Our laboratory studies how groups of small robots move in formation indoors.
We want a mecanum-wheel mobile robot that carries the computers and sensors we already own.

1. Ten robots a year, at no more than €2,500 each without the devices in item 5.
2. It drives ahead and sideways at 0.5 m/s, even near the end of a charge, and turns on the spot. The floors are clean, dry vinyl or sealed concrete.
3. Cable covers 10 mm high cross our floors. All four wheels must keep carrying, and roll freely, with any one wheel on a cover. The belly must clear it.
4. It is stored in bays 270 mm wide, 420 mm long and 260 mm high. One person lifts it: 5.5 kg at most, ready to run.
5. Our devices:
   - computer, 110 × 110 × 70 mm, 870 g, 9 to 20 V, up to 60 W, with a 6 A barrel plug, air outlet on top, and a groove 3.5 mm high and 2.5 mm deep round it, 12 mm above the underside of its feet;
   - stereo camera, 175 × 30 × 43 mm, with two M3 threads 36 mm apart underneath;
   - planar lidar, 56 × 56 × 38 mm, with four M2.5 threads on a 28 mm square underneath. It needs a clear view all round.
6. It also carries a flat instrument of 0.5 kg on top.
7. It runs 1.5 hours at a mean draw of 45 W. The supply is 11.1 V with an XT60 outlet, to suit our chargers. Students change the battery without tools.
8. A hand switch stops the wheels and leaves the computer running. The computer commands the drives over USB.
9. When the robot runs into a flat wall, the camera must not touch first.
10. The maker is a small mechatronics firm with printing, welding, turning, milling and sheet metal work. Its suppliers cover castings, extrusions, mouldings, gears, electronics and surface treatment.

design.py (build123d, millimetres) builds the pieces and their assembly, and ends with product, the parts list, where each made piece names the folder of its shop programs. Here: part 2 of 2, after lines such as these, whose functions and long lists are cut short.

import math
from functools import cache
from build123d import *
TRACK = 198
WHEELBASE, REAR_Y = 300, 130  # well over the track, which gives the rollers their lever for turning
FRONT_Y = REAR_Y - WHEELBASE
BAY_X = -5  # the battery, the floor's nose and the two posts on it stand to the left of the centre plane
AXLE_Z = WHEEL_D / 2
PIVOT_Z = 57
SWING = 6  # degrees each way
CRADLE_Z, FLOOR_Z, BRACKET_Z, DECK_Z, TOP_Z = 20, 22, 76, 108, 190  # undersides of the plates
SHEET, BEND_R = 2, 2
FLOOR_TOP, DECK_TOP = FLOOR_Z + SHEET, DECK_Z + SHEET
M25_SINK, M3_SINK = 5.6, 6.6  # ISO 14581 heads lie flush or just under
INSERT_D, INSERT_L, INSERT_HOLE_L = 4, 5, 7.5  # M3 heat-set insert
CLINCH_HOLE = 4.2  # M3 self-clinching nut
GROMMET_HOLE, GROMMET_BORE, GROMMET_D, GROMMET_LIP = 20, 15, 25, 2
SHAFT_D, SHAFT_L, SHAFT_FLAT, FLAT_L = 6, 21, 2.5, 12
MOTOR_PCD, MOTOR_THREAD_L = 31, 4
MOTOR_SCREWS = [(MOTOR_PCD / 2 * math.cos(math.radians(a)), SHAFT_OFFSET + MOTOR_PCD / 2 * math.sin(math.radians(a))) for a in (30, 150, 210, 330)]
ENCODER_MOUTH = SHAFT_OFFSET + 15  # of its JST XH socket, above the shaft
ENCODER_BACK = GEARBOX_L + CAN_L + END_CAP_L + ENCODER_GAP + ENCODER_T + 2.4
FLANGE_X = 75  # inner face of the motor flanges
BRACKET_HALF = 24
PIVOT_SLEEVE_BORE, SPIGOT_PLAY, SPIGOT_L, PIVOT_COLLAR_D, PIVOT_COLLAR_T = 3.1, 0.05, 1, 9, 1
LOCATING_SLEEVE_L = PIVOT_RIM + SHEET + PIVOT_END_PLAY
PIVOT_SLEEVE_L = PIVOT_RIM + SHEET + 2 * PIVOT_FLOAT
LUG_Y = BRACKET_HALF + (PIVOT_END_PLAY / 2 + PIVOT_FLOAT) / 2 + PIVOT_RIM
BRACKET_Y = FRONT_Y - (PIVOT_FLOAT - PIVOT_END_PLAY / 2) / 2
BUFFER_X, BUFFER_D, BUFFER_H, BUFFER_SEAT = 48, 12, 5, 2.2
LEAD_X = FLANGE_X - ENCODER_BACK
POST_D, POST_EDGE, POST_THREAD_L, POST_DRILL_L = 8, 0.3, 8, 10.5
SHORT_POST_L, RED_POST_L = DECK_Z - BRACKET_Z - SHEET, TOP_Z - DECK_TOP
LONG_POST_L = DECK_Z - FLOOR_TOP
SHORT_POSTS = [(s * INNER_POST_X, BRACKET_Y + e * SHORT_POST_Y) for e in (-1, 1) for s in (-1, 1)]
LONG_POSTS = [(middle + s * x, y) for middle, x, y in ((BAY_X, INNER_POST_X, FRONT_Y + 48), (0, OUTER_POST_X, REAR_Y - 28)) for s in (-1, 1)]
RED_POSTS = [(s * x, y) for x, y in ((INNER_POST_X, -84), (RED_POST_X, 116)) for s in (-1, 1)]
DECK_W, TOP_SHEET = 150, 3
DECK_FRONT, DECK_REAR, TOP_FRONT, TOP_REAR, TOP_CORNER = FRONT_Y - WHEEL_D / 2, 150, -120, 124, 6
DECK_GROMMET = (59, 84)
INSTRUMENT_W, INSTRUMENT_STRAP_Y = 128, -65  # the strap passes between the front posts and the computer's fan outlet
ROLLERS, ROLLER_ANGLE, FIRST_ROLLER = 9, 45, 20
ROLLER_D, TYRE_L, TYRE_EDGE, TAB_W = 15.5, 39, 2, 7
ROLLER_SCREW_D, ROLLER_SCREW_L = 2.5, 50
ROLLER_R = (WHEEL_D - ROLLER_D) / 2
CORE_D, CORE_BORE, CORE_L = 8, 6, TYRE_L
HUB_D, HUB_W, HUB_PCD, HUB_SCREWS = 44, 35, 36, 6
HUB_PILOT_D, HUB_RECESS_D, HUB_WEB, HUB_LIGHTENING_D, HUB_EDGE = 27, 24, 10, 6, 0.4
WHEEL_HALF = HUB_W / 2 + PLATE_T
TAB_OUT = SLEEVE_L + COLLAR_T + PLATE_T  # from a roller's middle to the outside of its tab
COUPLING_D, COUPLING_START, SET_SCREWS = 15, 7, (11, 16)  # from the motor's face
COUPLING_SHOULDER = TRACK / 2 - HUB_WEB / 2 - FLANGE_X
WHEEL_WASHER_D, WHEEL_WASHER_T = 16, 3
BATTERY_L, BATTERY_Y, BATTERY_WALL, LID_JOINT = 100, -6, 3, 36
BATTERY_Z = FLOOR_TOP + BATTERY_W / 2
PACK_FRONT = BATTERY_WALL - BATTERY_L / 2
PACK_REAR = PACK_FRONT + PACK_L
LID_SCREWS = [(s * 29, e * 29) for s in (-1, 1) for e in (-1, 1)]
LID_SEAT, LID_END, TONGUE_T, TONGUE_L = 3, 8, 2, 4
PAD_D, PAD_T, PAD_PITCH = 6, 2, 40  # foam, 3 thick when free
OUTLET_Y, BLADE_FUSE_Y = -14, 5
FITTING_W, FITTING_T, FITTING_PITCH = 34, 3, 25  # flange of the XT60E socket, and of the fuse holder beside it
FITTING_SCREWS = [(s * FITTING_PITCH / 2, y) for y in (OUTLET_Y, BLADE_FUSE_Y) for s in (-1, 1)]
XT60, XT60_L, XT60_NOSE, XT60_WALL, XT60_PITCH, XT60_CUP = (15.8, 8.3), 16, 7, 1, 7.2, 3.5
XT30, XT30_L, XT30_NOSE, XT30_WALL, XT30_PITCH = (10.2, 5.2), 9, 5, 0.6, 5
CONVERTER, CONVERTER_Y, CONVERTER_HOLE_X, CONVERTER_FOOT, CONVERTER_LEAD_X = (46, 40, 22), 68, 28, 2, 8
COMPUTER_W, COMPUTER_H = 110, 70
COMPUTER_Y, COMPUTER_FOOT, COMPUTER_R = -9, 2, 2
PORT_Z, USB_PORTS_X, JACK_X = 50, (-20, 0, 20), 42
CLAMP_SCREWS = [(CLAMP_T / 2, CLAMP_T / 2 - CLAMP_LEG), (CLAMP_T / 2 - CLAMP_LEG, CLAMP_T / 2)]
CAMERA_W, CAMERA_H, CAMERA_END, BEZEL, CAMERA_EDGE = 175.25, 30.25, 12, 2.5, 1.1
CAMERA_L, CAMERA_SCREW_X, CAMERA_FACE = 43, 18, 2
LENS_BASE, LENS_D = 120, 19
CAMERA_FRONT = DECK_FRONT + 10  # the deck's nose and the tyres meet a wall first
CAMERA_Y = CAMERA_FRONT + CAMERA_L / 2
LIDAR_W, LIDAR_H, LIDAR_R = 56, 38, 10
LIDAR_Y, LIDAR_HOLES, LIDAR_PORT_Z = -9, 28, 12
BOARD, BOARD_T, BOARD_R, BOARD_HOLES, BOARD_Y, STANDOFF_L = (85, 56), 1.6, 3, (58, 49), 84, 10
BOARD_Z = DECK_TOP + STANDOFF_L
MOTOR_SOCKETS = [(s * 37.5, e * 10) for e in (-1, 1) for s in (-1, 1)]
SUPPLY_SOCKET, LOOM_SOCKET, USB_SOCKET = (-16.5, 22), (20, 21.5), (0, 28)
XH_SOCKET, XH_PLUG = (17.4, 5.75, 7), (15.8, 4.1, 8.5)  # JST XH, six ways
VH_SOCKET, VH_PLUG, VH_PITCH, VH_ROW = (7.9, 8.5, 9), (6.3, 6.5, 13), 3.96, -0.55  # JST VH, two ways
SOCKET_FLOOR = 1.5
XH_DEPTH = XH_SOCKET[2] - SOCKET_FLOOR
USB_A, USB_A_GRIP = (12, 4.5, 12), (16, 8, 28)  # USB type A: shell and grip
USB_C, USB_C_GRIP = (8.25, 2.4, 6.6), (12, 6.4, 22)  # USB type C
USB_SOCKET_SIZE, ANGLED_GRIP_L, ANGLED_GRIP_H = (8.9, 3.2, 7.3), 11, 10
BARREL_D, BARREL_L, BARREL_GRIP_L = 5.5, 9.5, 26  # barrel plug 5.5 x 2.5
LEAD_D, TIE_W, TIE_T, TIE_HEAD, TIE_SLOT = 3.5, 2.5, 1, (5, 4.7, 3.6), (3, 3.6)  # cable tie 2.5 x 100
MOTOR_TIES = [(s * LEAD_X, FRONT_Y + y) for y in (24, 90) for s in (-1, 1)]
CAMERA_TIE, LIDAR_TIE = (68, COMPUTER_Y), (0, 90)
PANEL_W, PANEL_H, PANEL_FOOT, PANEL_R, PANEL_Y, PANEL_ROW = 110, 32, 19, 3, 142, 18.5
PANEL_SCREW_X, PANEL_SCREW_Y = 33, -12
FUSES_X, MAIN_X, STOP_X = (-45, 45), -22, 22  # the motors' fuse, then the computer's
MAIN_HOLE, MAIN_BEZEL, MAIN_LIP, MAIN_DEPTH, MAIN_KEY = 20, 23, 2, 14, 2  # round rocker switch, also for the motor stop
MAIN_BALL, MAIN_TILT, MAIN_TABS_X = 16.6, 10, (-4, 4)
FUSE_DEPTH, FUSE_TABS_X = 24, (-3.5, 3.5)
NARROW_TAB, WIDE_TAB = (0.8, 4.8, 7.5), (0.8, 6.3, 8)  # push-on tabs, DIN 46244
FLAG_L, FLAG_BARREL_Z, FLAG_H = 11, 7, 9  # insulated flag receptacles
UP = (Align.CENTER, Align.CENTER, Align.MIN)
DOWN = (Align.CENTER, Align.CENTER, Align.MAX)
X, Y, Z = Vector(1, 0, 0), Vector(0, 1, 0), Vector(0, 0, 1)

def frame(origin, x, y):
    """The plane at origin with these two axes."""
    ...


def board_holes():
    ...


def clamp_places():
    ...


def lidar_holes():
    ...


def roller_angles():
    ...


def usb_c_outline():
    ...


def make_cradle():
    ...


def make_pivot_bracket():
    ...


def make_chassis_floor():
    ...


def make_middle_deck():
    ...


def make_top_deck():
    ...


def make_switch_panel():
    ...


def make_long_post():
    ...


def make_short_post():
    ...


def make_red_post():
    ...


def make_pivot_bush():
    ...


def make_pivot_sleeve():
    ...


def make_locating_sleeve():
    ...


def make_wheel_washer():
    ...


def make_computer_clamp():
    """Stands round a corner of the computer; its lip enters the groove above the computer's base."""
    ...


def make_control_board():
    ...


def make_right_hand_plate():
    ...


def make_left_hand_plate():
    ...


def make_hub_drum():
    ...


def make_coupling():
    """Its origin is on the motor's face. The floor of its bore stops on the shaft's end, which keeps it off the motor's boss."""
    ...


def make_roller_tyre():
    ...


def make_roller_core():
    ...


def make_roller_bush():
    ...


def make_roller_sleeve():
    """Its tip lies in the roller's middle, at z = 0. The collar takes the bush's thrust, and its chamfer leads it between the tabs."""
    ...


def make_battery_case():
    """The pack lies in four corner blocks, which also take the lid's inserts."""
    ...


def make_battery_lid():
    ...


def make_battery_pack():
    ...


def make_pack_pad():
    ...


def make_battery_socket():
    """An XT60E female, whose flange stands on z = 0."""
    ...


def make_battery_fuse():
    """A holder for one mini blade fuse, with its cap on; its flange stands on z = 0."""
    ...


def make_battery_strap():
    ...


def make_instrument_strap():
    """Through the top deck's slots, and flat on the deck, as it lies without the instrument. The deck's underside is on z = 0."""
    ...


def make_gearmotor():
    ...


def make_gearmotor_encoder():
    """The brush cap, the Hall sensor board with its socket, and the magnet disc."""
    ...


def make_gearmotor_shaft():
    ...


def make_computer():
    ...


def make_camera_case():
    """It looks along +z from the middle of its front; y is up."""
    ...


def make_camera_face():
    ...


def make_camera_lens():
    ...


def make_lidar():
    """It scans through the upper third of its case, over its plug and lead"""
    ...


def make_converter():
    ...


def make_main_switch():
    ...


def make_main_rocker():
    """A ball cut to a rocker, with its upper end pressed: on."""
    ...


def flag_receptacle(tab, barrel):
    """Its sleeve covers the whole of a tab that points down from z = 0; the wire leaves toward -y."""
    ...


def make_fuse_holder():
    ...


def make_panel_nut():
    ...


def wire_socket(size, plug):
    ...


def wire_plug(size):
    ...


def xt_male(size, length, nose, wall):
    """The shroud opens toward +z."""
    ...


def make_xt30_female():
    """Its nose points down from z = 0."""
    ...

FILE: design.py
def usb_plug(shell, depth, grip):
    """The shell points down from z = 0."""
    with BuildPart() as plug:
        with BuildSketch():
            RectangleRounded(*grip[:2], 0.3 * grip[1])
        extrude(amount=grip[2] - 8)
        Cylinder(2.8, grip[2], align=UP)  # strain relief
        extrude(shell, -depth)
    return plug.part


def make_usb_a_plug():
    with BuildSketch() as shell:
        Rectangle(*USB_A[:2])
    return usb_plug(shell.sketch, USB_A[2], USB_A_GRIP)


def make_usb_c_plug():
    return usb_plug(usb_c_outline(), USB_C[2], USB_C_GRIP)


def make_angled_usb_plug():
    with BuildPart() as plug:
        with BuildSketch():
            RectangleRounded(*USB_C_GRIP[:2], 2)
        extrude(amount=ANGLED_GRIP_L)
        with Locations(frame((0, 0, ANGLED_GRIP_L - 4), X, Z)):
            Cylinder(2.8, ANGLED_GRIP_H, align=UP)
        extrude(usb_c_outline(), -USB_C[2])
    return plug.part


def make_usb_socket():
    """Its mouth lies on z = 0."""
    with BuildPart() as socket:
        Box(*USB_SOCKET_SIZE, align=DOWN)
        extrude(usb_c_outline(), -USB_C[2], mode=Mode.SUBTRACT)
    return socket.part


def make_barrel_plug():
    with BuildPart() as plug:
        Cylinder(5, BARREL_GRIP_L - 8, align=UP)
        Cylinder(2.8, BARREL_GRIP_L, align=UP)
        Cylinder(BARREL_D / 2, BARREL_L, align=DOWN)
    return plug.part


def make_grommet():
    """The sheet lies under z = 0."""
    with BuildPart() as grommet:
        with Locations((0, 0, GROMMET_LIP / 2), (0, 0, -SHEET - GROMMET_LIP / 2)):
            Cylinder(GROMMET_D / 2, GROMMET_LIP)
        fillet(grommet.edges().filter_by(GeomType.CIRCLE), 0.4 * GROMMET_LIP)
        Cylinder(GROMMET_HOLE / 2, SHEET, align=DOWN)
        Hole(GROMMET_BORE / 2)
        fillet([e for e in grommet.edges().filter_by(GeomType.CIRCLE) if abs(e.radius - GROMMET_BORE / 2) < 0.01], 0.2 * GROMMET_LIP)
    return grommet.part


def make_buffer():
    """Points down from z = 0."""
    with BuildPart() as buffer:
        Cone(BUFFER_D / 2 - 1, BUFFER_D / 2, BUFFER_H, align=DOWN)
        fillet(buffer.edges().group_by(Axis.Z)[0], 0.7)
        with Locations(Pos(0, 0, -BUFFER_H) * Rot(180, 0, 0)):
            CounterBoreHole(3.3 / 2, 3.3, BUFFER_H - BUFFER_SEAT)
    return buffer.part


def cable_tie(sheet):
    """Closed round a lead that lies along y on z = 0, and round the web between two slots."""
    with BuildPart() as tie:
        with BuildSketch(Plane.XZ) as loop:
            with Locations((0, LEAD_D / 2)):
                Circle(LEAD_D / 2)
                Rectangle(LEAD_D, LEAD_D / 2 + sheet, align=(Align.CENTER, Align.MAX))
            inside = loop.sketch
            offset(amount=TIE_T)
            add(inside, mode=Mode.SUBTRACT)
        extrude(amount=TIE_W / 2, both=True)
        with Locations((0, 0, LEAD_D + TIE_T / 2)):
            Box(*TIE_HEAD, align=UP)
    return tie.part


# ======== Fasteners: a screw's origin lies on the work, and its shank points down

def drive_socket(z, across):
    with BuildSketch(Plane.XY.offset(z)) as socket:
        RegularPolygon(across / 2, 6, major_radius=False)
    return socket.sketch


def shank(d, length):
    with BuildPart() as part:
        Cylinder(d / 2, length, align=DOWN)
        chamfer(part.edges().group_by(Axis.Z)[0], 0.12 * d)
    return part.part


@cache
def button_screw(d, length):
    head, high, key = {2.5: (4.7, 1.4, 1.5), 3: (5.7, 1.65, 2), 4: (7.6, 2.2, 2.5)}[d]  # ISO 7380
    with BuildPart() as screw:
        with BuildSketch(Plane.XZ):
            with BuildLine():
                Polyline((0.7 * key, high), (0, high), (0, 0), (head / 2, 0), (head / 2, 0.15 * high))
                RadiusArc((head / 2, 0.15 * high), (0.7 * key, high), -0.45 * head)
            make_face()
        revolve(axis=Axis.Z)
        add(shank(d, length))
        extrude(drive_socket(high, key), -0.6 * high, mode=Mode.SUBTRACT)
    return screw.part


@cache
def sunk_screw(d, length):
    sink, head, key = {2.5: (M25_SINK, 4.7, 1.5), 3: (M3_SINK, 5.5, 2)}[d]
    with BuildPart() as screw:
        Cone(d / 2, sink / 2, (sink - d) / 2, align=DOWN)
        Cylinder(head / 2, length, align=DOWN, mode=Mode.INTERSECT)
        add(shank(d, length))
        extrude(drive_socket(0, key), -1, mode=Mode.SUBTRACT)
    return screw.part


def make_roller_screw():
    with BuildPart() as screw:
        Cylinder(4.5 / 2, ROLLER_SCREW_D, align=UP)  # ISO 4762 M2.5
        chamfer(screw.edges().group_by(Axis.Z)[-1], 0.2)
        add(shank(ROLLER_SCREW_D, ROLLER_SCREW_L))
        extrude(drive_socket(ROLLER_SCREW_D, 2), -1.3, mode=Mode.SUBTRACT)
    return screw.part


def make_set_screw():
    with BuildPart() as screw:
        add(shank(3, 4))
        extrude(drive_socket(0, 1.5), -1.5, mode=Mode.SUBTRACT)
    return screw.part


@cache
def lock_nut(d):
    flats, hexagon, high = {2.5: (5, 2, 3.5), 3: (5.5, 2.4, 4)}[d]  # with a nylon insert
    with BuildPart() as nut:
        Cylinder(0.6 * flats, hexagon, align=UP)
        chamfer(nut.edges().filter_by(GeomType.CIRCLE), 0.11 * flats)
        extrude(drive_socket(0, flats), hexagon, mode=Mode.INTERSECT)
        Cylinder(0.47 * flats, high, align=UP)
        fillet(nut.edges().group_by(Axis.Z)[-1], 0.14 * flats)
        Hole(d / 2)
    return nut.part


def make_insert():
    with BuildPart() as insert:
        Cylinder(INSERT_D / 2, INSERT_L, align=DOWN)
        Hole(3 / 2)
    return insert.part


def make_clinch_nut():
    with BuildPart() as nut:
        Cylinder(6.3 / 2, 1.5, align=UP)
        Cylinder(CLINCH_HOLE / 2, 0.9, align=DOWN)
        Hole(3 / 2)
    return nut.part


def make_standoff():
    with BuildPart() as standoff:
        extrude(drive_socket(0, 5), STANDOFF_L)
        Hole(2.5 / 2)
    return standoff.part


# ======== Places

FLIP = Rot(180, 0, 0)
# Name (left and right as seen from ahead), side, axle and hand. Diagonal wheels have the same hand, and any wheel fits any coupling.
WHEELS = [("front left", -1, FRONT_Y, 1), ("rear right", 1, REAR_Y, 1), ("front right", 1, FRONT_Y, -1), ("rear left", -1, REAR_Y, -1)]


def above(points, z):
    return [Pos(x, y, z) for x, y in points]


def below(points, z):
    return [Pos(x, y, z) * FLIP for x, y in points]


def way(place, sign=1):
    """Where a place's z points."""
    return [round(sign * v, 6) for v in Plane(place).z_dir]


def point(place, x=0, y=0, z=0):
    return [round(v, 3) for v in (place * Pos(x, y, z)).position]


def cable(d, finish, *corners, first="frame"):
    """A lead along straight runs, with a bend of over three diameters at each corner."""
    spots = [Vector(*c) for c in corners]
    ways = [(b - a).normalized() for a, b in zip(spots, spots[1:])]
    through = [(spots[0], ways[0])]
    for spot, a, b in zip(spots[1:], ways, ways[1:]):
        setback = 3.15 * d * math.tan(math.radians(a.get_angle(b)) / 2)
        through += [(p, w) for p, w in ((spot - a * setback, a), (spot + b * setback, b)) if min((p - q).length for q in (through[-1][0], spots[-1])) > 2]
    through.append((spots[-1], ways[-1]))
    return {"d": d, "finish": finish, "through": [["frame" if k else first, [round(v, 2) for v in p], [round(v, 3) for v in w]] for k, (p, w) in enumerate(through)]}


def copies(name, count, first=0):
    return [f"{name}-{first + k + 1}" for k in range(count)]


def put(names, direction=None, travel=20):
    step = {"put": [names] if isinstance(names, str) else names}
    return step | ({"from": list(direction), "travel": travel} if direction else {})


def put_along(names, *path):
    return put(names) | {"path": [list(move) for move in path]}


def thread(d, start, end, male=False):
    pitch = {2.5: 0.45, 3: 0.5, 4: 0.7, 6.35: 1.27, 12: 1}[d]
    return {"male": male, "d": d, "pitch": pitch, "from": [round(v, 3) for v in start], "to": [round(v, 3) for v in end]}


if __name__ == "__main__":
    motors = [frame((side * FLANGE_X, y, AXLE_Z), Y * side, Z).location for _, side, y, _ in WHEELS]
    wheels = [Plane((side * TRACK / 2, y, AXLE_Z), x_dir=-Y, z_dir=X * -hand).location for _, side, y, hand in WHEELS]
    wheel_faces = [w * turn * Pos(0, 0, WHEEL_HALF) for w in wheels for turn in (Pos(), FLIP)]
    hub_screws = [f * Rot(0, 0, k * 360 / HUB_SCREWS) * Pos(HUB_PCD / 2, 0) for f in wheel_faces for k in range(HUB_SCREWS)]
    rollers = [w * Rot(0, 0, a) * Pos(ROLLER_R, 0) * Rot(-hand * ROLLER_ANGLE, 0, 0) for w, (*_, hand) in zip(wheels, WHEELS) for a in roller_angles()]
    roller_ends = [r * turn for r in rollers for turn in (Pos(), FLIP)]
    wheel_seat = COUPLING_SHOULDER + HUB_WEB
    pivots = [frame((0, FRONT_Y, PIVOT_Z), X, Z * -e).location for e in (-1, 1)]
    cheeks = [frame((0, BRACKET_Y + e * BRACKET_HALF, PIVOT_Z), X, Z * -e).location for e in (-1, 1)]
    buffers = [(s * BUFFER_X, BRACKET_Y) for s in (-1, 1)]
    converter_holes = [(s * CONVERTER_HOLE_X, CONVERTER_Y) for s in (-1, 1)]
    battery = frame((BAY_X, BATTERY_Y, BATTERY_Z), X, -Z).location
    lid_face = battery * Pos(0, 0, BATTERY_L / 2)
    outlet, blade_fuse = lid_face * Pos(0, OUTLET_Y), lid_face * Pos(0, BLADE_FUSE_Y)
    lid_holes, fitting_holes = [battery * Pos(x, y, LID_JOINT) for x, y in LID_SCREWS], [lid_face * Pos(*at) for at in FITTING_SCREWS]
    clamp_feet = [place * Pos(*at) * FLIP for place in clamp_places() for at in CLAMP_SCREWS]
    camera = frame((0, CAMERA_FRONT, DECK_TOP + CAMERA_H / 2), X, Z).location
    camera_port = camera * frame((0, 0, -CAMERA_L), -Y, -X).location
    lidar_z = TOP_Z + TOP_SHEET
    lidar_port = frame((0, LIDAR_Y + LIDAR_W / 2, lidar_z + LIDAR_PORT_Z), X, -Z).location
    ports = frame((0, COMPUTER_Y + COMPUTER_W / 2, DECK_TOP + PORT_Z), X, -Z).location
    board = Pos(0, BOARD_Y, BOARD_Z + BOARD_T)
    standoffs = [(x, BOARD_Y + y) for x, y in board_holes()]
    motor_sockets = [board * Pos(x, y) * Rot(0, 0, math.copysign(90, x)) for x, y in MOTOR_SOCKETS]
    supply = board * Pos(*SUPPLY_SOCKET) * Rot(0, 0, 180)  # its bevel lies on the minus pad
    board_usb = board * frame((*USB_SOCKET, USB_SOCKET_SIZE[1] / 2), X, -Z).location
    panel = frame((0, PANEL_Y, DECK_TOP + PANEL_ROW), X, -Z).location
    panel_holes = [(s * PANEL_SCREW_X, PANEL_Y + PANEL_SCREW_Y) for s in (-1, 1)]
    main, stop = (panel * Pos(x, 0) * Rot(0, 0, 180) for x in (MAIN_X, STOP_X))
    main_tabs, stop_tabs = ([panel * Pos(at + x, 0, -MAIN_DEPTH) for x in MAIN_TABS_X] for at in (MAIN_X, STOP_X))
    narrow_tabs = [panel * Pos(at + x, 0, -FUSE_DEPTH) for at in FUSES_X for x in FUSE_TABS_X]

    tyre, core, bush, sleeve, roller_screw = make_roller_tyre(), make_roller_core(), make_roller_bush(), make_roller_sleeve(), make_roller_screw()
    right_plate, left_plate, hub, coupling = make_right_hand_plate(), make_left_hand_plate(), make_hub_drum(), make_coupling()
    gearmotor, encoder, shaft, set_screw = make_gearmotor(), make_gearmotor_encoder(), make_gearmotor_shaft(), make_set_screw()
    long_post, short_post, red_post, clamp = make_long_post(), make_short_post(), make_red_post(), make_computer_clamp()
    pivot_bush, wheel_washer, pad, tie, insert = make_pivot_bush(), make_wheel_washer(), make_pack_pad(), cable_tie(SHEET), make_insert()
    buffer, grommet, lens, standoff, clinch_nut = make_buffer(), make_grommet(), make_camera_lens(), make_standoff(), make_clinch_nut()
    fuse_holder, panel_nut, wide_flag, narrow_flag = make_fuse_holder(), make_panel_nut(), flag_receptacle(WIDE_TAB, 7), flag_receptacle(NARROW_TAB, 4.4)
    switch_body, rocker, stop_flag = make_main_switch(), make_main_rocker(), flag_receptacle(WIDE_TAB, 4.4)
    motor_socket, motor_plug, usb_a, angled_usb = wire_socket(XH_SOCKET, XH_PLUG), wire_plug(XH_PLUG), make_usb_a_plug(), make_angled_usb_plug()

    assembly = Compound(children=[
        Pos(0, 0, DECK_Z) * make_middle_deck(),  # Middle deck-1
        Pos(0, 0, TOP_Z) * make_top_deck(),  # Top deck-1
        Pos(0, 0, FLOOR_Z) * make_chassis_floor(),  # Chassis floor-1
        Pos(0, BRACKET_Y, BRACKET_Z) * make_pivot_bracket(),  # Pivot bracket-1
        Pos(0, FRONT_Y, CRADLE_Z) * make_cradle(),  # Cradle-1
        *[p * long_post for p in above(LONG_POSTS, FLOOR_TOP)],  # Long post
        *[p * short_post for p in above(SHORT_POSTS, BRACKET_Z + SHEET)],  # Short post
        *[p * red_post for p in above(RED_POSTS, DECK_TOP)],  # Red post
        *[p * sunk_screw(3, 8) for p in above(LONG_POSTS + SHORT_POSTS, DECK_TOP) + above(RED_POSTS, lidar_z)],  # Deck screw, thread lock
        *[p * button_screw(3, 8) for p in below(RED_POSTS, DECK_Z) + below(SHORT_POSTS, BRACKET_Z) + below(LONG_POSTS, FLOOR_Z)],  # Post screw, thread lock
        *[p * grommet for p in above([(s * DECK_GROMMET[0], DECK_GROMMET[1]) for s in (-1, 1)], DECK_TOP) + above([(s * LEAD_X, BRACKET_Y) for s in (-1, 1)], BRACKET_Z + SHEET)],  # Grommet
        *[p * tie for p in below(MOTOR_TIES, DECK_Z) + above([CAMERA_TIE], DECK_TOP)],  # Cable tie
        Pos(*LIDAR_TIE, lidar_z) * cable_tie(TOP_SHEET),  # Top cable tie-1
        Pos(0, INSTRUMENT_STRAP_Y, TOP_Z) * make_instrument_strap(),  # Instrument strap-1

        *[p * Pos(0, 0, LUG_Y) * FLIP * pivot_bush for p in pivots],  # Pivot bush
        cheeks[0] * make_locating_sleeve(),  # Locating sleeve-1
        cheeks[1] * make_pivot_sleeve(),  # Pivot sleeve-1
        *[p * Pos(0, 0, z + PIVOT_COLLAR_T) * button_screw(3, 12) for p, z in zip(cheeks, (LOCATING_SLEEVE_L, PIVOT_SLEEVE_L))],  # Pivot screw, thread lock
        *[p * buffer for p in above(buffers, BRACKET_Z)],  # Swing buffer
        *[p * button_screw(3, 10) for p in below(buffers, BRACKET_Z - BUFFER_SEAT) + below(converter_holes, FLOOR_Z)],  # Through screw
        *[p * lock_nut(3) for p in above(buffers, BRACKET_Z + SHEET) + above(converter_holes, FLOOR_TOP + CONVERTER_FOOT)],  # Lock nut

        *[m * gearmotor for m in motors],  # Gearmotor
        *[m * encoder for m in motors],  # Gearmotor encoder
        *[m * shaft for m in motors],  # Gearmotor shaft
        *[m * Pos(x, y, SHEET) * sunk_screw(3, 5) for m in motors for x, y in MOTOR_SCREWS],  # Motor screw, thread lock
        *[m * frame((0, ENCODER_MOUTH - XH_DEPTH, -ENCODER_BACK), X, -Z).location * motor_plug for m in motors],  # Motor plug
        *[m * coupling for m in motors],  # Coupling
        *[m * frame((0, SHAFT_FLAT + 4, z), X, -Z).location * set_screw for m in motors for z in SET_SCREWS],  # Set screw, thread lock
        *[m * Pos(0, 0, wheel_seat) * wheel_washer for m in motors],  # Wheel washer
        *[m * Pos(0, 0, wheel_seat + WHEEL_WASHER_T) * button_screw(4, 10) for m in motors],  # Wheel screw, thread lock

        *[w * hub for w in wheels],  # Hub drum
        *[f * FLIP * right_plate for f in wheel_faces[:4]],  # Right-hand plate
        *[f * FLIP * left_plate for f in wheel_faces[4:]],  # Left-hand plate
        *[p * button_screw(4, 8) for p in hub_screws[:4 * HUB_SCREWS]],  # Yellow hub screw, thread lock
        *[p * button_screw(4, 8) for p in hub_screws[4 * HUB_SCREWS:]],  # Bright hub screw, thread lock
        *[r * tyre for r in rollers[:2 * ROLLERS]],  # Light roller tyre
        *[r * tyre for r in rollers[2 * ROLLERS:]],  # Dark roller tyre
        *[r * core for r in rollers],  # Roller core
        *[e * Pos(0, 0, CORE_L / 2) * bush for e in roller_ends],  # Roller bush
        *[e * sleeve for e in roller_ends],  # Roller sleeve
        *[r * FLIP * Pos(0, 0, TAB_OUT) * roller_screw for r in rollers[:2 * ROLLERS]],  # Yellow roller screw
        *[r * FLIP * Pos(0, 0, TAB_OUT) * roller_screw for r in rollers[2 * ROLLERS:]],  # Bright roller screw
        *[r * Pos(0, 0, TAB_OUT) * Rot(0, 0, 30) * lock_nut(ROLLER_SCREW_D) for r in rollers],  # Roller nut

        battery * make_battery_case(),  # Battery case-1
        battery * make_battery_lid(),  # Battery lid-1
        battery * Pos(0, 0, PACK_FRONT) * make_battery_pack(),  # Battery pack-1
        *[battery * Pos(0, 0, PACK_REAR) * p * pad for p in GridLocations(PAD_PITCH, PAD_PITCH, 2, 2)],  # Pack pad
        outlet * make_battery_socket(),  # Battery socket-1
        blade_fuse * make_battery_fuse(),  # Battery fuse holder-1
        outlet * Pos(0, 0, FITTING_T + XT60_L) * FLIP * xt_male(XT60, XT60_L, XT60_NOSE, XT60_WALL),  # Battery plug-1
        battery * make_battery_strap(),  # Battery strap-1
        *[p * insert for p in lid_holes + fitting_holes + clamp_feet],  # Insert
        *[p * button_screw(3, 8) for p in [q * Pos(0, 0, LID_SEAT) for q in lid_holes] + [q * Pos(0, 0, FITTING_T) for q in fitting_holes]],  # Lid screw, thread lock
        *[p * Pos(0, 0, SHEET) * button_screw(3, 8) for p in clamp_feet + below([(s * CAMERA_SCREW_X, CAMERA_Y) for s in (-1, 1)], DECK_TOP)],  # Mounting screw, thread lock
        Pos(0, CONVERTER_Y, FLOOR_TOP) * make_converter(),  # Converter-1

        Pos(0, COMPUTER_Y, DECK_TOP) * make_computer(),  # Computer-1
        *[p * clamp for p in clamp_places()],  # Computer clamp
        camera * make_camera_case(),  # Camera case-1
        camera * make_camera_face(),  # Camera face-1
        *[camera * Pos(s * LENS_BASE / 2, 0) * lens for s in (-1, 1)],  # Camera lens
        Pos(0, LIDAR_Y, lidar_z) * make_lidar(),  # Lidar-1
        *[p * sunk_screw(2.5, 8) for p in below([(x, LIDAR_Y + y) for x, y in lidar_holes()], TOP_Z)],  # Lidar screw, nylon patch
        *[ports * Pos(x, 0) * usb_a for x in USB_PORTS_X],  # USB-A plug
        lidar_port * make_usb_c_plug(),  # USB-C plug-1
        ports * Pos(JACK_X, 0) * make_barrel_plug(),  # Barrel plug-1

        Pos(0, BOARD_Y, BOARD_Z) * make_control_board(),  # Control board-1
        *[p * standoff for p in above(standoffs, DECK_TOP)],  # Standoff
        *[p * button_screw(2.5, 6) for p in below(standoffs, DECK_Z) + above(standoffs, BOARD_Z + BOARD_T)],  # Board screw, thread lock
        *[p * motor_socket for p in motor_sockets],  # Motor socket
        *[p * Pos(0, 0, SOCKET_FLOOR) * motor_plug for p in motor_sockets],  # Board plug
        supply * xt_male(XT30, XT30_L, XT30_NOSE, XT30_WALL),  # Supply socket-1
        supply * Pos(0, 0, XT30_L) * make_xt30_female(),  # Supply plug-1
        board * Pos(*LOOM_SOCKET) * wire_socket(VH_SOCKET, VH_PLUG),  # Loom socket-1
        board * Pos(*LOOM_SOCKET, SOCKET_FLOOR) * wire_plug(VH_PLUG),  # Loom plug-1
        board_usb * make_usb_socket(),  # USB socket-1

        *[p * angled_usb for p in (board_usb, camera_port)],  # Angled USB plug

        Pos(0, PANEL_Y, DECK_TOP) * make_switch_panel(),  # Switch panel-1
        *[p * clinch_nut for p in above(panel_holes, DECK_TOP + SHEET) + [q * Pos(0, 0, -SHEET) * FLIP for q in cheeks]],  # Clinch nut
        *[p * button_screw(3, 6) for p in below(panel_holes, DECK_Z)],  # Panel screw, thread lock
        main * switch_body,  # Main switch-1
        main * rocker,  # Main rocker-1
        stop * switch_body,  # Motor stop switch-1
        stop * rocker,  # Motor stop rocker-1
        *[panel * Pos(x, 0) * fuse_holder for x in FUSES_X],  # Fuse holder
        *[panel * Pos(x, 0, -SHEET) * FLIP * panel_nut for x in FUSES_X],  # Panel nut
        *[p * wide_flag for p in main_tabs],  # Wide receptacle
        *[p * stop_flag for p in stop_tabs],  # Stop receptacle
        *[p * narrow_flag for p in narrow_tabs],  # Narrow receptacle
    ])

    # ---- What each wheel is made of, and how it goes together
    up, down, ahead, astern = (0, 0, 1), (0, 0, -1), (0, -1, 0), (0, 1, 0)
    bodies = {"frame": ["Middle deck-1"], "cradle": ["Cradle-1", *copies("Pivot bush", 2)], "main rocker": ["Main rocker-1"], "stop rocker": ["Motor stop rocker-1"]}
    joints = [{"name": "pendulum", "type": "hinge", "on": "frame", "moves": "cradle", "at": [0, FRONT_Y, PIVOT_Z], "axis": [0, 1, 0], "range": [-SWING, SWING],
               "lifted": True}]
    joins, drives, rolling, wheel_steps, motor_steps = [], [], [], [], {FRONT_Y: [], REAR_Y: []}
    for n, (corner, side, y, hand) in enumerate(WHEELS):
        wheel, out, twin = f"{corner} wheel", (side, 0, 0), n % 2
        tone, metal, kind = ("Light", "Yellow", "Right") if hand > 0 else ("Dark", "Bright", "Left")
        plates, tyres = copies(f"{kind}-hand plate", 2, 2 * twin), copies(f"{tone} roller tyre", ROLLERS, twin * ROLLERS)
        drum_screws = copies(f"{metal} hub screw, thread lock", 2 * HUB_SCREWS, 2 * HUB_SCREWS * twin)
        motor = [f"{name}-{n + 1}" for name in ("Gearmotor", "Gearmotor encoder", "Gearmotor shaft")]
        motor_screws, set_screws = copies("Motor screw, thread lock", 4, 4 * n), copies("Set screw, thread lock", 2, 2 * n)
        drum, boss, clamp_washer, clamp_screw, plug = (f"{name}-{n + 1}" for name in ("Hub drum", "Coupling", "Wheel washer", "Wheel screw, thread lock", "Motor plug"))
        bodies[wheel] = [drum, boss, clamp_washer, clamp_screw, motor[2], *plates, *drum_screws, *set_screws]
        if y == FRONT_Y:
            bodies["cradle"] += [*motor[:2], *motor_screws, plug]
        joints.append({"name": wheel, "type": "hinge", "on": "cradle" if y == FRONT_Y else "frame", "moves": wheel, "at": point(wheels[n]), "axis": [1, 0, 0]})
        drives.append({"joint": wheel, "by": [motor[0], motor[2]], "rated": 0.64, "peak": 0.7, "speed": 205 * 6, "brake": False})  # the peak is the bridge's 2.1 A
        rolling.append([wheel, *tyres])
        joins.append([plug, motor[1], "press"])  # a plug with a detent
        motor_steps[y] += [put_along(motor, (-side * (SHAFT_L + 2), 0, 0), (0, 0, 60)), put(motor_screws, out), put(plug, up)]
        # The second plate lies loose on its pilot until all nine rollers are in, so that it can lift for them and their screws align it.
        steps = [put(drum), put(plates[0], way(wheels[n])), put(drum_screws[:HUB_SCREWS], way(wheels[n])), put(plates[1], way(wheels[n], -1))]
        for k in range(ROLLERS):
            i, roller = n * ROLLERS + k, f"{corner} roller {k + 1}"
            tube, nut, screw = f"Roller core-{i + 1}", f"Roller nut-{i + 1}", f"{metal} roller screw-{twin * ROLLERS + k + 1}"
            bushes, sleeves = copies("Roller bush", 2, 2 * i), copies("Roller sleeve", 2, 2 * i)
            along, back, radial = way(rollers[i]), way(rollers[i], -1), way(rollers[i] * Rot(0, 90, 0))
            bodies[roller] = [tyres[k], tube, *bushes]
            bodies[wheel] += [nut, screw, *sleeves]
            joints.append({"name": roller, "type": "hinge", "on": wheel, "moves": roller, "at": point(rollers[i]), "axis": along})
            joins += [[tyres[k], tube, "overmould"], *[[b, tube, "press"] for b in bushes]]
            steps += [{"group": roller, "steps": [put(tube), put(tyres[k], along, TYRE_L + 5), put(bushes[0], along, 8), put(bushes[1], back, 8), put(sleeves[0], along, 25), put(sleeves[1], back, 25)]},
                      put(f"@{roller}", radial), put(screw, back, ROLLER_SCREW_L + 2), put(nut, along, 10)]
        steps.append(put(drum_screws[HUB_SCREWS:], way(wheels[n], -1)))
        wheel_steps += [{"group": wheel, "steps": steps}, put(boss, out), put(set_screws, up, 60), put(f"@{wheel}", out, 40), put(clamp_washer, out), put(clamp_screw, out, 25)]

    for name, switch, place in (("main rocker", "Main", main), ("stop rocker", "Motor stop", stop)):
        joints.append({"name": name, "type": "hinge", "on": "frame", "moves": name, "at": point(place), "axis": [-1, 0, 0], "range": [0, 2 * MAIN_TILT],
                       "holds_by": [f"{switch} rocker-1", f"{switch} switch-1"]})

    sockets = [*copies("Motor socket", 4), "Supply socket-1", "Loom socket-1", "USB socket-1"]
    plugs = [*copies("Board plug", 4), "Supply plug-1", "Loom plug-1", "Angled USB plug-1"]
    joins += [
        *[[name, "Cradle-1", "press"] for name in copies("Pivot bush", 2)],
        *[[f"Grommet-{k + 1}", "Middle deck-1" if k < 2 else "Pivot bracket-1", "snap"] for k in range(4)],
        *[[name, "Middle deck-1", "tie"] for name in copies("Cable tie", 5)], ["Top cable tie-1", "Top deck-1", "tie"],
        *[[name, "Battery case-1" if k < 4 else "Battery lid-1", "press"] for k, name in enumerate(copies("Insert", 8))],
        *[[name, f"Computer clamp-{k // 2 + 1}", "press"] for k, name in enumerate(copies("Insert", 8, 8))],
        *[[name, "Battery lid-1", "glue"] for name in copies("Pack pad", 4)],
        ["Battery strap-1", "Battery case-1", "tie"], ["Battery strap-1", "Chassis floor-1", "tie"], ["Instrument strap-1", "Top deck-1", "tie"],
        *[[socket, "Control board-1", "solder"] for socket in sockets],
        # Plugs hold by their sprung contacts and detents, and are pulled by hand
        ["Battery plug-1", "Battery socket-1", "press"], *[[plug, socket, "press"] for plug, socket in zip(plugs, sockets)],
        *[[plug, "Computer-1", "press"] for plug in (*copies("USB-A plug", 3), "Barrel plug-1")],
        ["Angled USB plug-2", "Camera case-1", "press"], ["USB-C plug-1", "Lidar-1", "press"],
        *[[flag, "Main switch-1", "press"] for flag in copies("Wide receptacle", 2)],
        *[[flag, "Motor stop switch-1", "press"] for flag in copies("Stop receptacle", 2)],
        *[[flag, f"Fuse holder-{k // 2 + 1}", "press"] for k, flag in enumerate(copies("Narrow receptacle", 4))],
        *[[nut, "Switch panel-1" if k < 2 else "Pivot bracket-1", "press"] for k, nut in enumerate(copies("Clinch nut", 4))],  # the sheet flows into their undercut
        ["Main switch-1", "Switch panel-1", "snap"], ["Motor stop switch-1", "Switch panel-1", "snap"],
    ]

    clamp_steps = []
    for k, place in enumerate(clamp_places()):
        aside = Vector(*point(place, 3, 3, 0)) - place.position
        clamp_steps += [{"group": f"clamp {k + 1}", "steps": [put(f"Computer clamp-{k + 1}"), put(copies("Insert", 2, 8 + 2 * k), down)]}, put_along(f"@clamp {k + 1}", aside, (0, 0, 90))]

    order = [
        put("Middle deck-1"), put(copies("Grommet", 2), up),
        put(copies("Long post", 4) + copies("Short post", 4), down), put(copies("Deck screw, thread lock", 8), up),
        put(copies("Red post", 4), up), put(copies("Post screw, thread lock", 4), down),
        put(["Camera case-1", "Camera face-1", *copies("Camera lens", 2)], up, 40), put(copies("Mounting screw, thread lock", 2, 8), down), put("Angled USB plug-2", astern),
        put("Computer-1", up, 90), *clamp_steps, put(copies("Mounting screw, thread lock", 8), down),
        put(copies("Standoff", 4), up), put(copies("Board screw, thread lock", 4), down),
        {"group": "board", "steps": [put("Control board-1"), put(sockets, up)]}, put("@board", up, 80), put(copies("Board screw, thread lock", 4, 4), up),
        put(plugs[:-1], up), put(plugs[-1], astern),
        {"group": "panel", "steps": [put("Switch panel-1"), put(copies("Clinch nut", 2), up), put(["Main switch-1", "Main rocker-1"], astern, 25),
                                     put(["Motor stop switch-1", "Motor stop rocker-1"], astern, 25), put(copies("Fuse holder", 2), astern, 35),
                                     put(copies("Panel nut", 2), ahead, 35), put(copies("Wide receptacle", 2) + copies("Stop receptacle", 2) + copies("Narrow receptacle", 4), ahead, 12)]},
        put("@panel", up, 90), put(copies("Panel screw, thread lock", 2), down), put([*copies("USB-A plug", 3), "Barrel plug-1"], astern),
        {"group": "bracket", "steps": [put("Pivot bracket-1"), put("Clinch nut-3", astern, 10), put("Clinch nut-4", ahead, 10), put(copies("Grommet", 2, 2), up),
                                       put(copies("Swing buffer", 2), down, 30), put(copies("Through screw", 2), down, 30), put(copies("Lock nut", 2), up)]},
        put("@bracket", down, 60), put(copies("Post screw, thread lock", 4, 4), down, 30),
        {"group": "front axle", "steps": [put("Cradle-1"), put("Pivot bush-1", astern), put("Pivot bush-2", ahead), *motor_steps[FRONT_Y]]},
        put("@front axle", down, 50), put("Locating sleeve-1", ahead), put("Pivot screw, thread lock-1", ahead), put("Pivot sleeve-1", astern), put("Pivot screw, thread lock-2", astern),
        {"group": "chassis", "steps": [put("Chassis floor-1"), *motor_steps[REAR_Y],
                                       put("Converter-1", up, 80), put(copies("Through screw", 2, 2), down), put(copies("Lock nut", 2, 2), up, 30)]},
        put("@chassis", down, 90), put(copies("Post screw, thread lock", 4, 8), down),
        {"group": "top", "steps": [put("Top deck-1"), put("Lidar-1", up), put(copies("Lidar screw, nylon patch", 4), down), put("USB-C plug-1", astern)]},
        put("@top", up), put(copies("Deck screw, thread lock", 4, 8), up),
        {"put": [*copies("Cable tie", 5), "Top cable tie-1", "Instrument strap-1"], "in_place": "tied"},
        *wheel_steps,
        {"group": "battery", "steps": [
            put("Battery case-1"), put(copies("Insert", 4), astern), put("Battery pack-1", astern, 90),
            {"group": "lid", "steps": [put("Battery lid-1"), put(copies("Insert", 4, 4), astern), put(["Battery socket-1", "Battery fuse holder-1"], astern),
                                       put(copies("Lid screw, thread lock", 4, 4), astern), put(copies("Pack pad", 4), ahead)]},
            put("@lid", astern), put(copies("Lid screw, thread lock", 4), astern)]},
        # The battery is changed without tools: it slides in between the wheels of either side, drops on its pegs and is strapped down.
        put_along("@battery", (0, 0, 3), (120, 0, 0)), {"put": ["Battery strap-1"], "in_place": "tied"}, put("Battery plug-1", astern, 10),
    ]

    # Supply rails
    #   Battery, 11.1 V (12.6 V full), 15.3 A at most on a low pack: pack -> 20 A blade fuse in the lid -> XT60, 30 A -> 20 A main switch -> two fuses, in 2.5 mm2.
    #   It is charged unplugged, through its own XT60, by a 12.6 V lithium charger; the robot has no charging inlet.
    #   Motors, 11.1 V, 4 x 2.1 A at most: 10 A slow fuse -> XT30, board J1 -> J2.2 -> 20 A motor stop switch -> J2.1 -> bridges U4 to U7, in 1.5 mm2.
    #   The switch cuts the drives alone; the controller senses it, and a suppressor takes what the motors give back.
    #   Computer, 12 V, 5 A at most, 6.9 A from a low pack: its own 10 A slow fuse -> buck-boost converter, in 1.5 mm2 -> barrel plug, in 2 x 1 mm2. Its fan is inside it.
    #   Logic, 3.3 V, 0.2 A: regulator U2 on the board, for controller, inertial sensor, buzzer and the four encoders.
    #   USB, 5 V, 0.7 A, from the computer: camera 380 mA, lidar 300 mA, and the serial link to board J3.
    # Motors and encoders, one six-core lead each
    #   Front left U4, J4, timer 5; front right U5, J5, timer 3; rear left U6, J6, timer 4; rear right U7, J7, timer 2.
    black, red = "black plastic", "red plastic"
    gx, gy = DECK_GROMMET
    plug_top, lead_z, arch = AXLE_Z + ENCODER_MOUTH - XH_DEPTH + XH_PLUG[2], 88, 144
    cables = []
    for (x, y), socket in zip(MOTOR_SOCKETS, motor_sockets):
        s, hole, end = math.copysign(1, x), gy + math.copysign(4, y), point(socket, z=SOCKET_FLOOR + XH_PLUG[2])
        start = (s * LEAD_X, FRONT_Y if y < 0 else REAR_Y)
        under_deck = DECK_Z - LEAD_D / 2  # over the battery, which slides out sideways
        run = [(*start, under_deck), (start[0], 50, under_deck), (s * 38, 66, lead_z)] if y < 0 else [(*start, lead_z)]
        cables.append(cable(LEAD_D, black, (*start, plug_top), *run, (s * gx, hole, lead_z), (s * gx, hole, arch), (*end[:2], arch), end,
                            first="cradle" if y < 0 else "frame"))

    def arched(d, finish, start, end, z):
        return cable(d, finish, start, (*start[:2], z), (*end[:2], z), end)

    thick, thin = 3, 2.4  # 2.5 and 1.5 mm2
    motor_fuse_in, motor_fuse_out, computer_fuse_in, computer_fuse_out, stop_in, stop_out = (point(p, 0, -FLAG_H, -FLAG_BARREL_Z) for p in narrow_tabs + stop_tabs)
    to_motors, to_computer = (point(main_tabs[0], 0, -FLAG_H, e * thick / 2 - FLAG_BARREL_Z) for e in (-1, 1))  # crimped in one barrel
    main_in = point(main_tabs[1], 0, -FLAG_H, -FLAG_BARREL_Z)
    supply_plus, supply_minus = (point(supply, s * XT30_PITCH / 2, 0, 2 * XT30_L - 2) for s in (-1, 1))
    loom = [point(board * Pos(*LOOM_SOCKET), s * VH_PITCH / 2, 0, SOCKET_FLOOR + VH_PLUG[2]) for s in (-1, 1)]
    plus, board_minus, converter_minus = (point(outlet, s * XT60_PITCH / 2, e * thin / 2, FITTING_T + XT60_L) for s, e in ((-1, 0), (1, -1), (1, 1)))
    converter_plus_in, converter_minus_in, converter_out = ((s * CONVERTER_LEAD_X, CONVERTER_Y + e * thin / 2, FLOOR_TOP + CONVERTER[2] + 2) for s, e in ((-1, -1), (-1, 1), (1, 0)))
    barrel, usb = point(ports, JACK_X, 0, BARREL_GRIP_L), [point(ports, x, 0, USB_A_GRIP[2]) for x in USB_PORTS_X]
    lidar_lead = point(lidar_port, z=USB_C_GRIP[2])
    board_lead, camera_lead = (point(p, 0, -ANGLED_GRIP_H, ANGLED_GRIP_L - 4) for p in (board_usb, camera_port))
    cables += [
        cable(thick, red, plus, (plus[0], 73, plus[2]), (-gx - 4, gy, 68), (-gx - 4, gy, 158), (*main_in[:2], 158), main_in),
        cable(thin, black, board_minus, (board_minus[0], 82, board_minus[2]), (-gx + 4, gy, 78), (-gx + 4, gy, 149), (*supply_minus[:2], 149), supply_minus),
        arched(thick, red, to_motors, motor_fuse_in, 150),
        cable(thick, red, to_computer, (*to_computer[:2], 150), (-8, 135, 153), (*computer_fuse_in[:2], 156), computer_fuse_in),
        cable(thin, red, motor_fuse_out, (*motor_fuse_out[:2], 146), (*supply_plus[:2], 156), supply_plus),
        arched(thin, red, loom[0], stop_in, 146), arched(thin, red, loom[1], stop_out, 146),
        cable(thin, red, computer_fuse_out, (*computer_fuse_out[:2], 148), (gx - 4, gy, 148), (gx - 4, gy, 73), (*converter_plus_in[:2], 66), converter_plus_in),
        cable(thin, black, converter_minus, (converter_minus[0], 82, converter_minus[2]), (*converter_minus_in[:2], 56), converter_minus_in),
        cable(4, black, converter_out, (*converter_out[:2], 64), (gx + 4, gy, 64), (gx + 4, gy, 128), (gx + 4, 101, 146), (JACK_X, 101, barrel[2]), barrel),
        cable(LEAD_D, black, board_lead, (*board_lead[:2], 152), (usb[0][0], 95, usb[0][2]), usb[0]),
        cable(LEAD_D, black, lidar_lead, (0, 50, lidar_lead[2]), *[(LIDAR_TIE[0], LIDAR_TIE[1] + e * 14, lidar_z + LEAD_D / 2) for e in (-1, 1)],
              (0, TOP_REAR + 16, lidar_z + 8), (0, TOP_REAR + 16, usb[1][2]), usb[1]),
        cable(LEAD_D, black, camera_lead, (30, *camera_lead[1:]), (CAMERA_TIE[0], -110, camera_lead[2]), (CAMERA_TIE[0], -50, 131),
              *[(CAMERA_TIE[0], CAMERA_TIE[1] + e * 14, DECK_TOP + LEAD_D / 2) for e in (-1, 1)],
              (CAMERA_TIE[0], 35, 131), (CAMERA_TIE[0], 60, 133), (CAMERA_TIE[0], 91, 150), (usb[2][0], 91, usb[2][2]), usb[2]),
    ]
    # Inside the battery: the pack's plus lead goes through the fuse to the socket, its minus lead straight there.
    cups, half = BATTERY_L / 2 - LID_END - XT60_CUP, XT60_PITCH / 2
    inside = [(red, (half, BLADE_FUSE_Y, PACK_REAR), (half, BLADE_FUSE_Y, cups)), (black, (half, OUTLET_Y, PACK_REAR), (half, OUTLET_Y, cups)),
              (red, (-half, BLADE_FUSE_Y, cups), (-half, BLADE_FUSE_Y, 26), (-half, OUTLET_Y, 26), (-half, OUTLET_Y, cups))]
    cables += [cable(thick, finish, *[point(battery, *p) for p in run]) for finish, *run in inside]

    sideways = {f"{corner} wheel": hand * 360 for corner, _, _, hand in WHEELS} | {name: 720 for name in bodies if " roller " in name}

    def bought(name, material, finish, grams, *threads):
        return {"bought": name, "material": material, "finish": finish, "grams": grams} | ({"threads": list(threads)} if threads else {})

    def made(folder, material, finish, *threads):
        return {"folder": folder, "material": material, "finish": finish} | ({"threads": list(threads)} if threads else {})

    def post_threads(length):
        return thread(3, (0, 0, 0), (0, 0, POST_THREAD_L)), thread(3, (0, 0, length), (0, 0, length - POST_THREAD_L))

    def sunk(d, length, grams):
        return bought(f"countersunk screw ISO 14581 M{d}x{length}", "steel", "zinc steel", grams, thread(d, (0, 0, -1.8), (0, 0, -length), True))

    SHEET_ALLOY, BAR_ALLOY, GREEN, CASE_GREY = "aluminium 5052-H32", "aluminium 6061-T6", "#5c8a3e anodised aluminium", "#3b3e43 plastic"
    MOTOR = "gear motor JGB37-520, 12 V, 1:56, 205 rpm, 0.64 N m, Hall encoder 11 pulses, with suppression capacitors"
    CAMERA = "stereo camera 175 x 30 x 43, 120 mm baseline, USB 5 V 1.9 W"
    MAIN = "round rocker switch, hole 20, on-off, 20 A at 12 V DC, 6.3 mm tabs"
    STOP = f"{MAIN}, red"
    XH = "JST XH plug, 6 ways, 3 A"
    TIE = "cable tie 2.5 x 100, nylon, 80 N"
    STRAP = "hook-and-loop strap 25 x 350"
    product = {
        "name": "Mecanum wheel mobile robot",
        "yearly": 10,
        "pieces": {
            "Middle deck": made("middle_deck", SHEET_ALLOY, GREEN),
            "Top deck": made("top_deck", SHEET_ALLOY, GREEN),
            "Chassis floor": made("chassis_floor", SHEET_ALLOY, GREEN),
            "Pivot bracket": made("pivot_bracket", SHEET_ALLOY, GREEN),
            "Cradle": made("cradle", SHEET_ALLOY, GREEN),
            "Switch panel": made("switch_panel", SHEET_ALLOY, GREEN),
            "Long post": made("long_post", BAR_ALLOY, "#0c0c0c anodised aluminium", *post_threads(LONG_POST_L)),
            "Short post": made("short_post", BAR_ALLOY, "#0c0c0c anodised aluminium", *post_threads(SHORT_POST_L)),
            "Red post": made("red_post", BAR_ALLOY, "#d42d20 anodised aluminium", *post_threads(RED_POST_L)),
            "Pivot bush": made("pivot_bush", "phosphor bronze", "bronze"),
            "Pivot sleeve": made("pivot_sleeve", "stainless steel 303", "stainless steel"),
            "Locating sleeve": made("locating_sleeve", "stainless steel 303", "stainless steel"),
            "Wheel washer": made("wheel_washer", SHEET_ALLOY, "aluminium"),
            "Coupling": made("coupling", "brass C360", "brass"),
            "Hub drum": made("hub_drum", BAR_ALLOY, "aluminium"),
            "Right-hand plate": made("right_hand_plate", SHEET_ALLOY, "aluminium"),
            "Left-hand plate": made("left_hand_plate", SHEET_ALLOY, "aluminium"),
            "Light roller tyre": made("roller_tyre", "rubber NR", "#a5a29e rubber"),
            "Dark roller tyre": made("roller_tyre", "rubber NR", "#383838 rubber"),
            "Roller core": made("roller_core", BAR_ALLOY, "aluminium"),
            "Roller bush": made("roller_bush", "brass C360", "brass"),
            "Roller sleeve": made("roller_sleeve", "stainless steel 303", "stainless steel"),
            "Battery case": made("battery_case", "PA12", CASE_GREY),
            "Battery lid": made("battery_lid", "PA12", CASE_GREY),
            "Computer clamp": made("computer_clamp", "PA12", black),
            "Control board": made("control_board", "FR4", "green"),

            "Gearmotor": bought(MOTOR, "steel", "zinc steel", 150, *[thread(3, (x, y, 0), (x, y, -MOTOR_THREAD_L)) for x, y in MOTOR_SCREWS]),
            "Gearmotor encoder": bought(MOTOR, "PA6", black, 12),
            "Gearmotor shaft": bought(MOTOR, "steel", "steel", 6),
            "Computer": bought("GPU computer development unit 110 x 110 x 70, 9 to 20 V, 15 to 60 W, with its own fan", "aluminium", "#7d2622 paint", 870),
            "Camera case": bought(CAMERA, "aluminium", "#333333 paint", 205, thread(6.35, (0, -CAMERA_H / 2, -CAMERA_L / 2), (0, 7 - CAMERA_H / 2, -CAMERA_L / 2)),
                                  *[thread(3, (s * CAMERA_SCREW_X, -CAMERA_H / 2, -CAMERA_L / 2), (s * CAMERA_SCREW_X, 7.5 - CAMERA_H / 2, -CAMERA_L / 2)) for s in (-1, 1)]),
            "Camera face": bought(CAMERA, "aluminium", "#3e3e3e paint", 20),
            "Camera lens": bought(CAMERA, "glass", "#dcdcd8 plastic", 2),
            "Lidar": bought("planar lidar scanner 56 x 56 x 38, 360 degrees through its tinted case, USB 5 V 1.5 W", "PC", "#2a52a8 plastic", 110, *[thread(2.5, (x, y, 0), (x, y, 6)) for x, y in lidar_holes()]),
            "Converter": bought("buck-boost DC converter, 9 to 16 V in, 12 V 6 A out, potted", "aluminium", "aluminium", 70),
            "Battery pack": bought("lithium-ion battery pack 3S3P in a shrink sleeve, 11.1 V 7.8 Ah, with 20 A protection board, balancer and thermistor, UN 38.3", "PVC", "#3f7fbf plastic", 440),
            "Pack pad": bought("self-adhesive foam pad 6 x 3, squeezed to 2", "foam", "black foam", 0.02),
            "Battery fuse holder": bought("flanged holder for a mini blade fuse, with cap and 2.5 mm2 leads, and a 20 A fuse", "PA66", black, 7),
            "Battery strap": bought(STRAP, "nylon webbing", "black fabric", 5) | {"flexible": True},
            "Instrument strap": bought(STRAP, "nylon webbing", "black fabric", 5) | {"flexible": True},
            "Main switch": bought(MAIN, "PA66", black, 4),
            "Main rocker": bought(MAIN, "PA66", black, 1),
            "Motor stop switch": bought(STOP, "PA66", black, 4),
            "Motor stop rocker": bought(STOP, "PA66", red, 1),
            "Fuse holder": bought("panel fuse holder 5 x 20, M12, 4.8 mm tabs, with a 10 A slow fuse", "PA6", black, 5, thread(12, (0, 0, 0), (0, 0, -10), True)),
            "Wide receptacle": bought("fully insulated flag receptacle 6.3 x 0.8, crimped, for 2.5 to 6 mm2, 24 A", "PA66", "yellow plastic", 1.5),
            "Stop receptacle": bought("fully insulated flag receptacle 6.3 x 0.8, crimped, for 1.5 to 2.5 mm2, 15 A", "PA66", "blue plastic", 1.1),
            "Narrow receptacle": bought("fully insulated flag receptacle 4.8 x 0.8, crimped, for 1.5 to 2.5 mm2, 15 A", "PA66", "blue plastic", 0.9),
            "Panel nut": bought("panel nut M12 x 1, 14 across flats", "brass", "nickel", 1.5, thread(12, (0, 0, 0), (0, 0, 3))),
            "Motor plug": bought(XH, "PA66", "white plastic", 0.6),
            "Motor socket": bought("JST XH board socket, 6 ways, 3 A", "PA66", "white plastic", 0.6),
            "Board plug": bought(XH, "PA66", "white plastic", 0.6),
            "Loom socket": bought("JST VH board socket, 2 ways, 10 A", "PA66", "white plastic", 0.6),
            "Loom plug": bought("JST VH plug, 2 ways, 10 A", "PA66", "white plastic", 0.8),
            "Supply socket": bought("XT30 male connector for boards, 15 A", "PA6", "yellow plastic", 0.9),
            "Supply plug": bought("XT30 female connector for leads, 15 A", "PA6", "yellow plastic", 1),
            "Battery socket": bought("XT60E female connector with a screw flange, 30 A", "PA6", "yellow plastic", 5),
            "Battery plug": bought("XT60 male connector for leads, 30 A", "PA6", "yellow plastic", 3.5),
            "USB socket": bought("USB-C board socket, 16 contacts", "stainless steel 304", "nickel", 0.6),
            "USB-A plug": bought("USB-A plug moulded on its lead", "PVC", black, 6),
            "USB-C plug": bought("USB-C plug moulded on its lead", "PVC", black, 3),
            "Angled USB plug": bought("USB-C plug, right-angled, moulded on its lead", "PVC", black, 2),
            "Barrel plug": bought("barrel plug 5.5 x 2.5 moulded on its lead, 6 A", "PVC", black, 4),
            "Grommet": bought("rubber grommet for a 20 mm hole, 20 x 15, 2 mm panel", "rubber", "black rubber", 1.8),
            "Cable tie": bought(TIE, "PA66", black, 0.1) | {"flexible": True},
            "Top cable tie": bought(TIE, "PA66", black, 0.1) | {"flexible": True},
            "Swing buffer": bought("rubber buffer 12 x 5 with a moulded-in washer, screw hole M3", "rubber", "black rubber", 0.8),
            "Pivot screw, thread lock": {"bought": "ISO7380 M3x12", "finish": "blackened steel"},
            "Standoff": bought("hexagon standoff M2.5 x 10, female-female, 5 across flats, brass", "brass", "brass", 1.5, thread(2.5, (0, 0, 0), (0, 0, STANDOFF_L))),
            "Deck screw, thread lock": sunk(3, 8, 0.5),
            "Motor screw, thread lock": sunk(3, 5, 0.35),
            "Lidar screw, nylon patch": sunk(2.5, 8, 0.35),
            "Post screw, thread lock": {"bought": "ISO7380 M3x8", "finish": "blackened steel"},
            "Mounting screw, thread lock": {"bought": "ISO7380 M3x8", "finish": "blackened steel"},
            "Lid screw, thread lock": {"bought": "ISO7380 M3x8", "finish": "blackened steel"},
            "Panel screw, thread lock": {"bought": "ISO7380 M3x6", "finish": "blackened steel"},
            "Through screw": {"bought": "ISO7380 M3x10", "finish": "blackened steel"},
            "Board screw, thread lock": {"bought": "ISO7380 M2.5x6"},
            "Wheel screw, thread lock": {"bought": "ISO7380 M4x10"},
            "Yellow hub screw, thread lock": {"bought": "ISO7380 M4x8", "finish": "brass"},
            "Bright hub screw, thread lock": {"bought": "ISO7380 M4x8", "finish": "zinc steel"},
            "Yellow roller screw": {"bought": f"ISO4762 M{ROLLER_SCREW_D}x{ROLLER_SCREW_L}", "finish": "brass"},
            "Bright roller screw": {"bought": f"ISO4762 M{ROLLER_SCREW_D}x{ROLLER_SCREW_L}", "finish": "zinc steel"},
            "Roller nut": bought("nylon-insert lock nut M2.5, 5 across flats, 3.5 high", "steel", "zinc steel", 0.3, thread(ROLLER_SCREW_D, (0, 0, 0), (0, 0, 3.5))),
            "Set screw, thread lock": {"bought": "ISO4026 M3x4"},
            "Lock nut": {"bought": "ISO10511 M3"},
            "Clinch nut": {"bought": "CLINCH M3"},
            "Insert": {"bought": "INSERT M3x5"},
        },
        "bodies": bodies,
        "joins": joins,
        "joints": joints,
        "stops": [{"joint": "pendulum", "at": SWING, "between": ["Gearmotor-1", "Swing buffer-1"]}, {"joint": "pendulum", "at": -SWING, "between": ["Gearmotor-3", "Swing buffer-2"]}],
        "drives": drives,
        "rolls": {"along": [0, -1, 0], "wheels": rolling},
        "tools": [{"on": "Top deck-1", "at": [0, -75, lidar_z], "payload_kg": 0.5}],
        "carries": [{"on": ["Top deck-1"], "newtons": 5}],
        "cables": cables,
        "order": order,
        "show": [{"move": {"roll": 300}, "seconds": 1.8}, {"move": {"pendulum": 5}, "seconds": 0.5}, {"move": {"pendulum": -5}, "seconds": 0.8},
                 {"move": {"pendulum": 0}, "seconds": 0.5}, {"move": sideways, "seconds": 1.5}, {"move": {"roll": 0}, "seconds": 1.6}],
        "spec": {"size": [241, 380, 231], "grams": 4700, "volts": 11.1, "watts": 45, "run_hours": 1.5},
    }
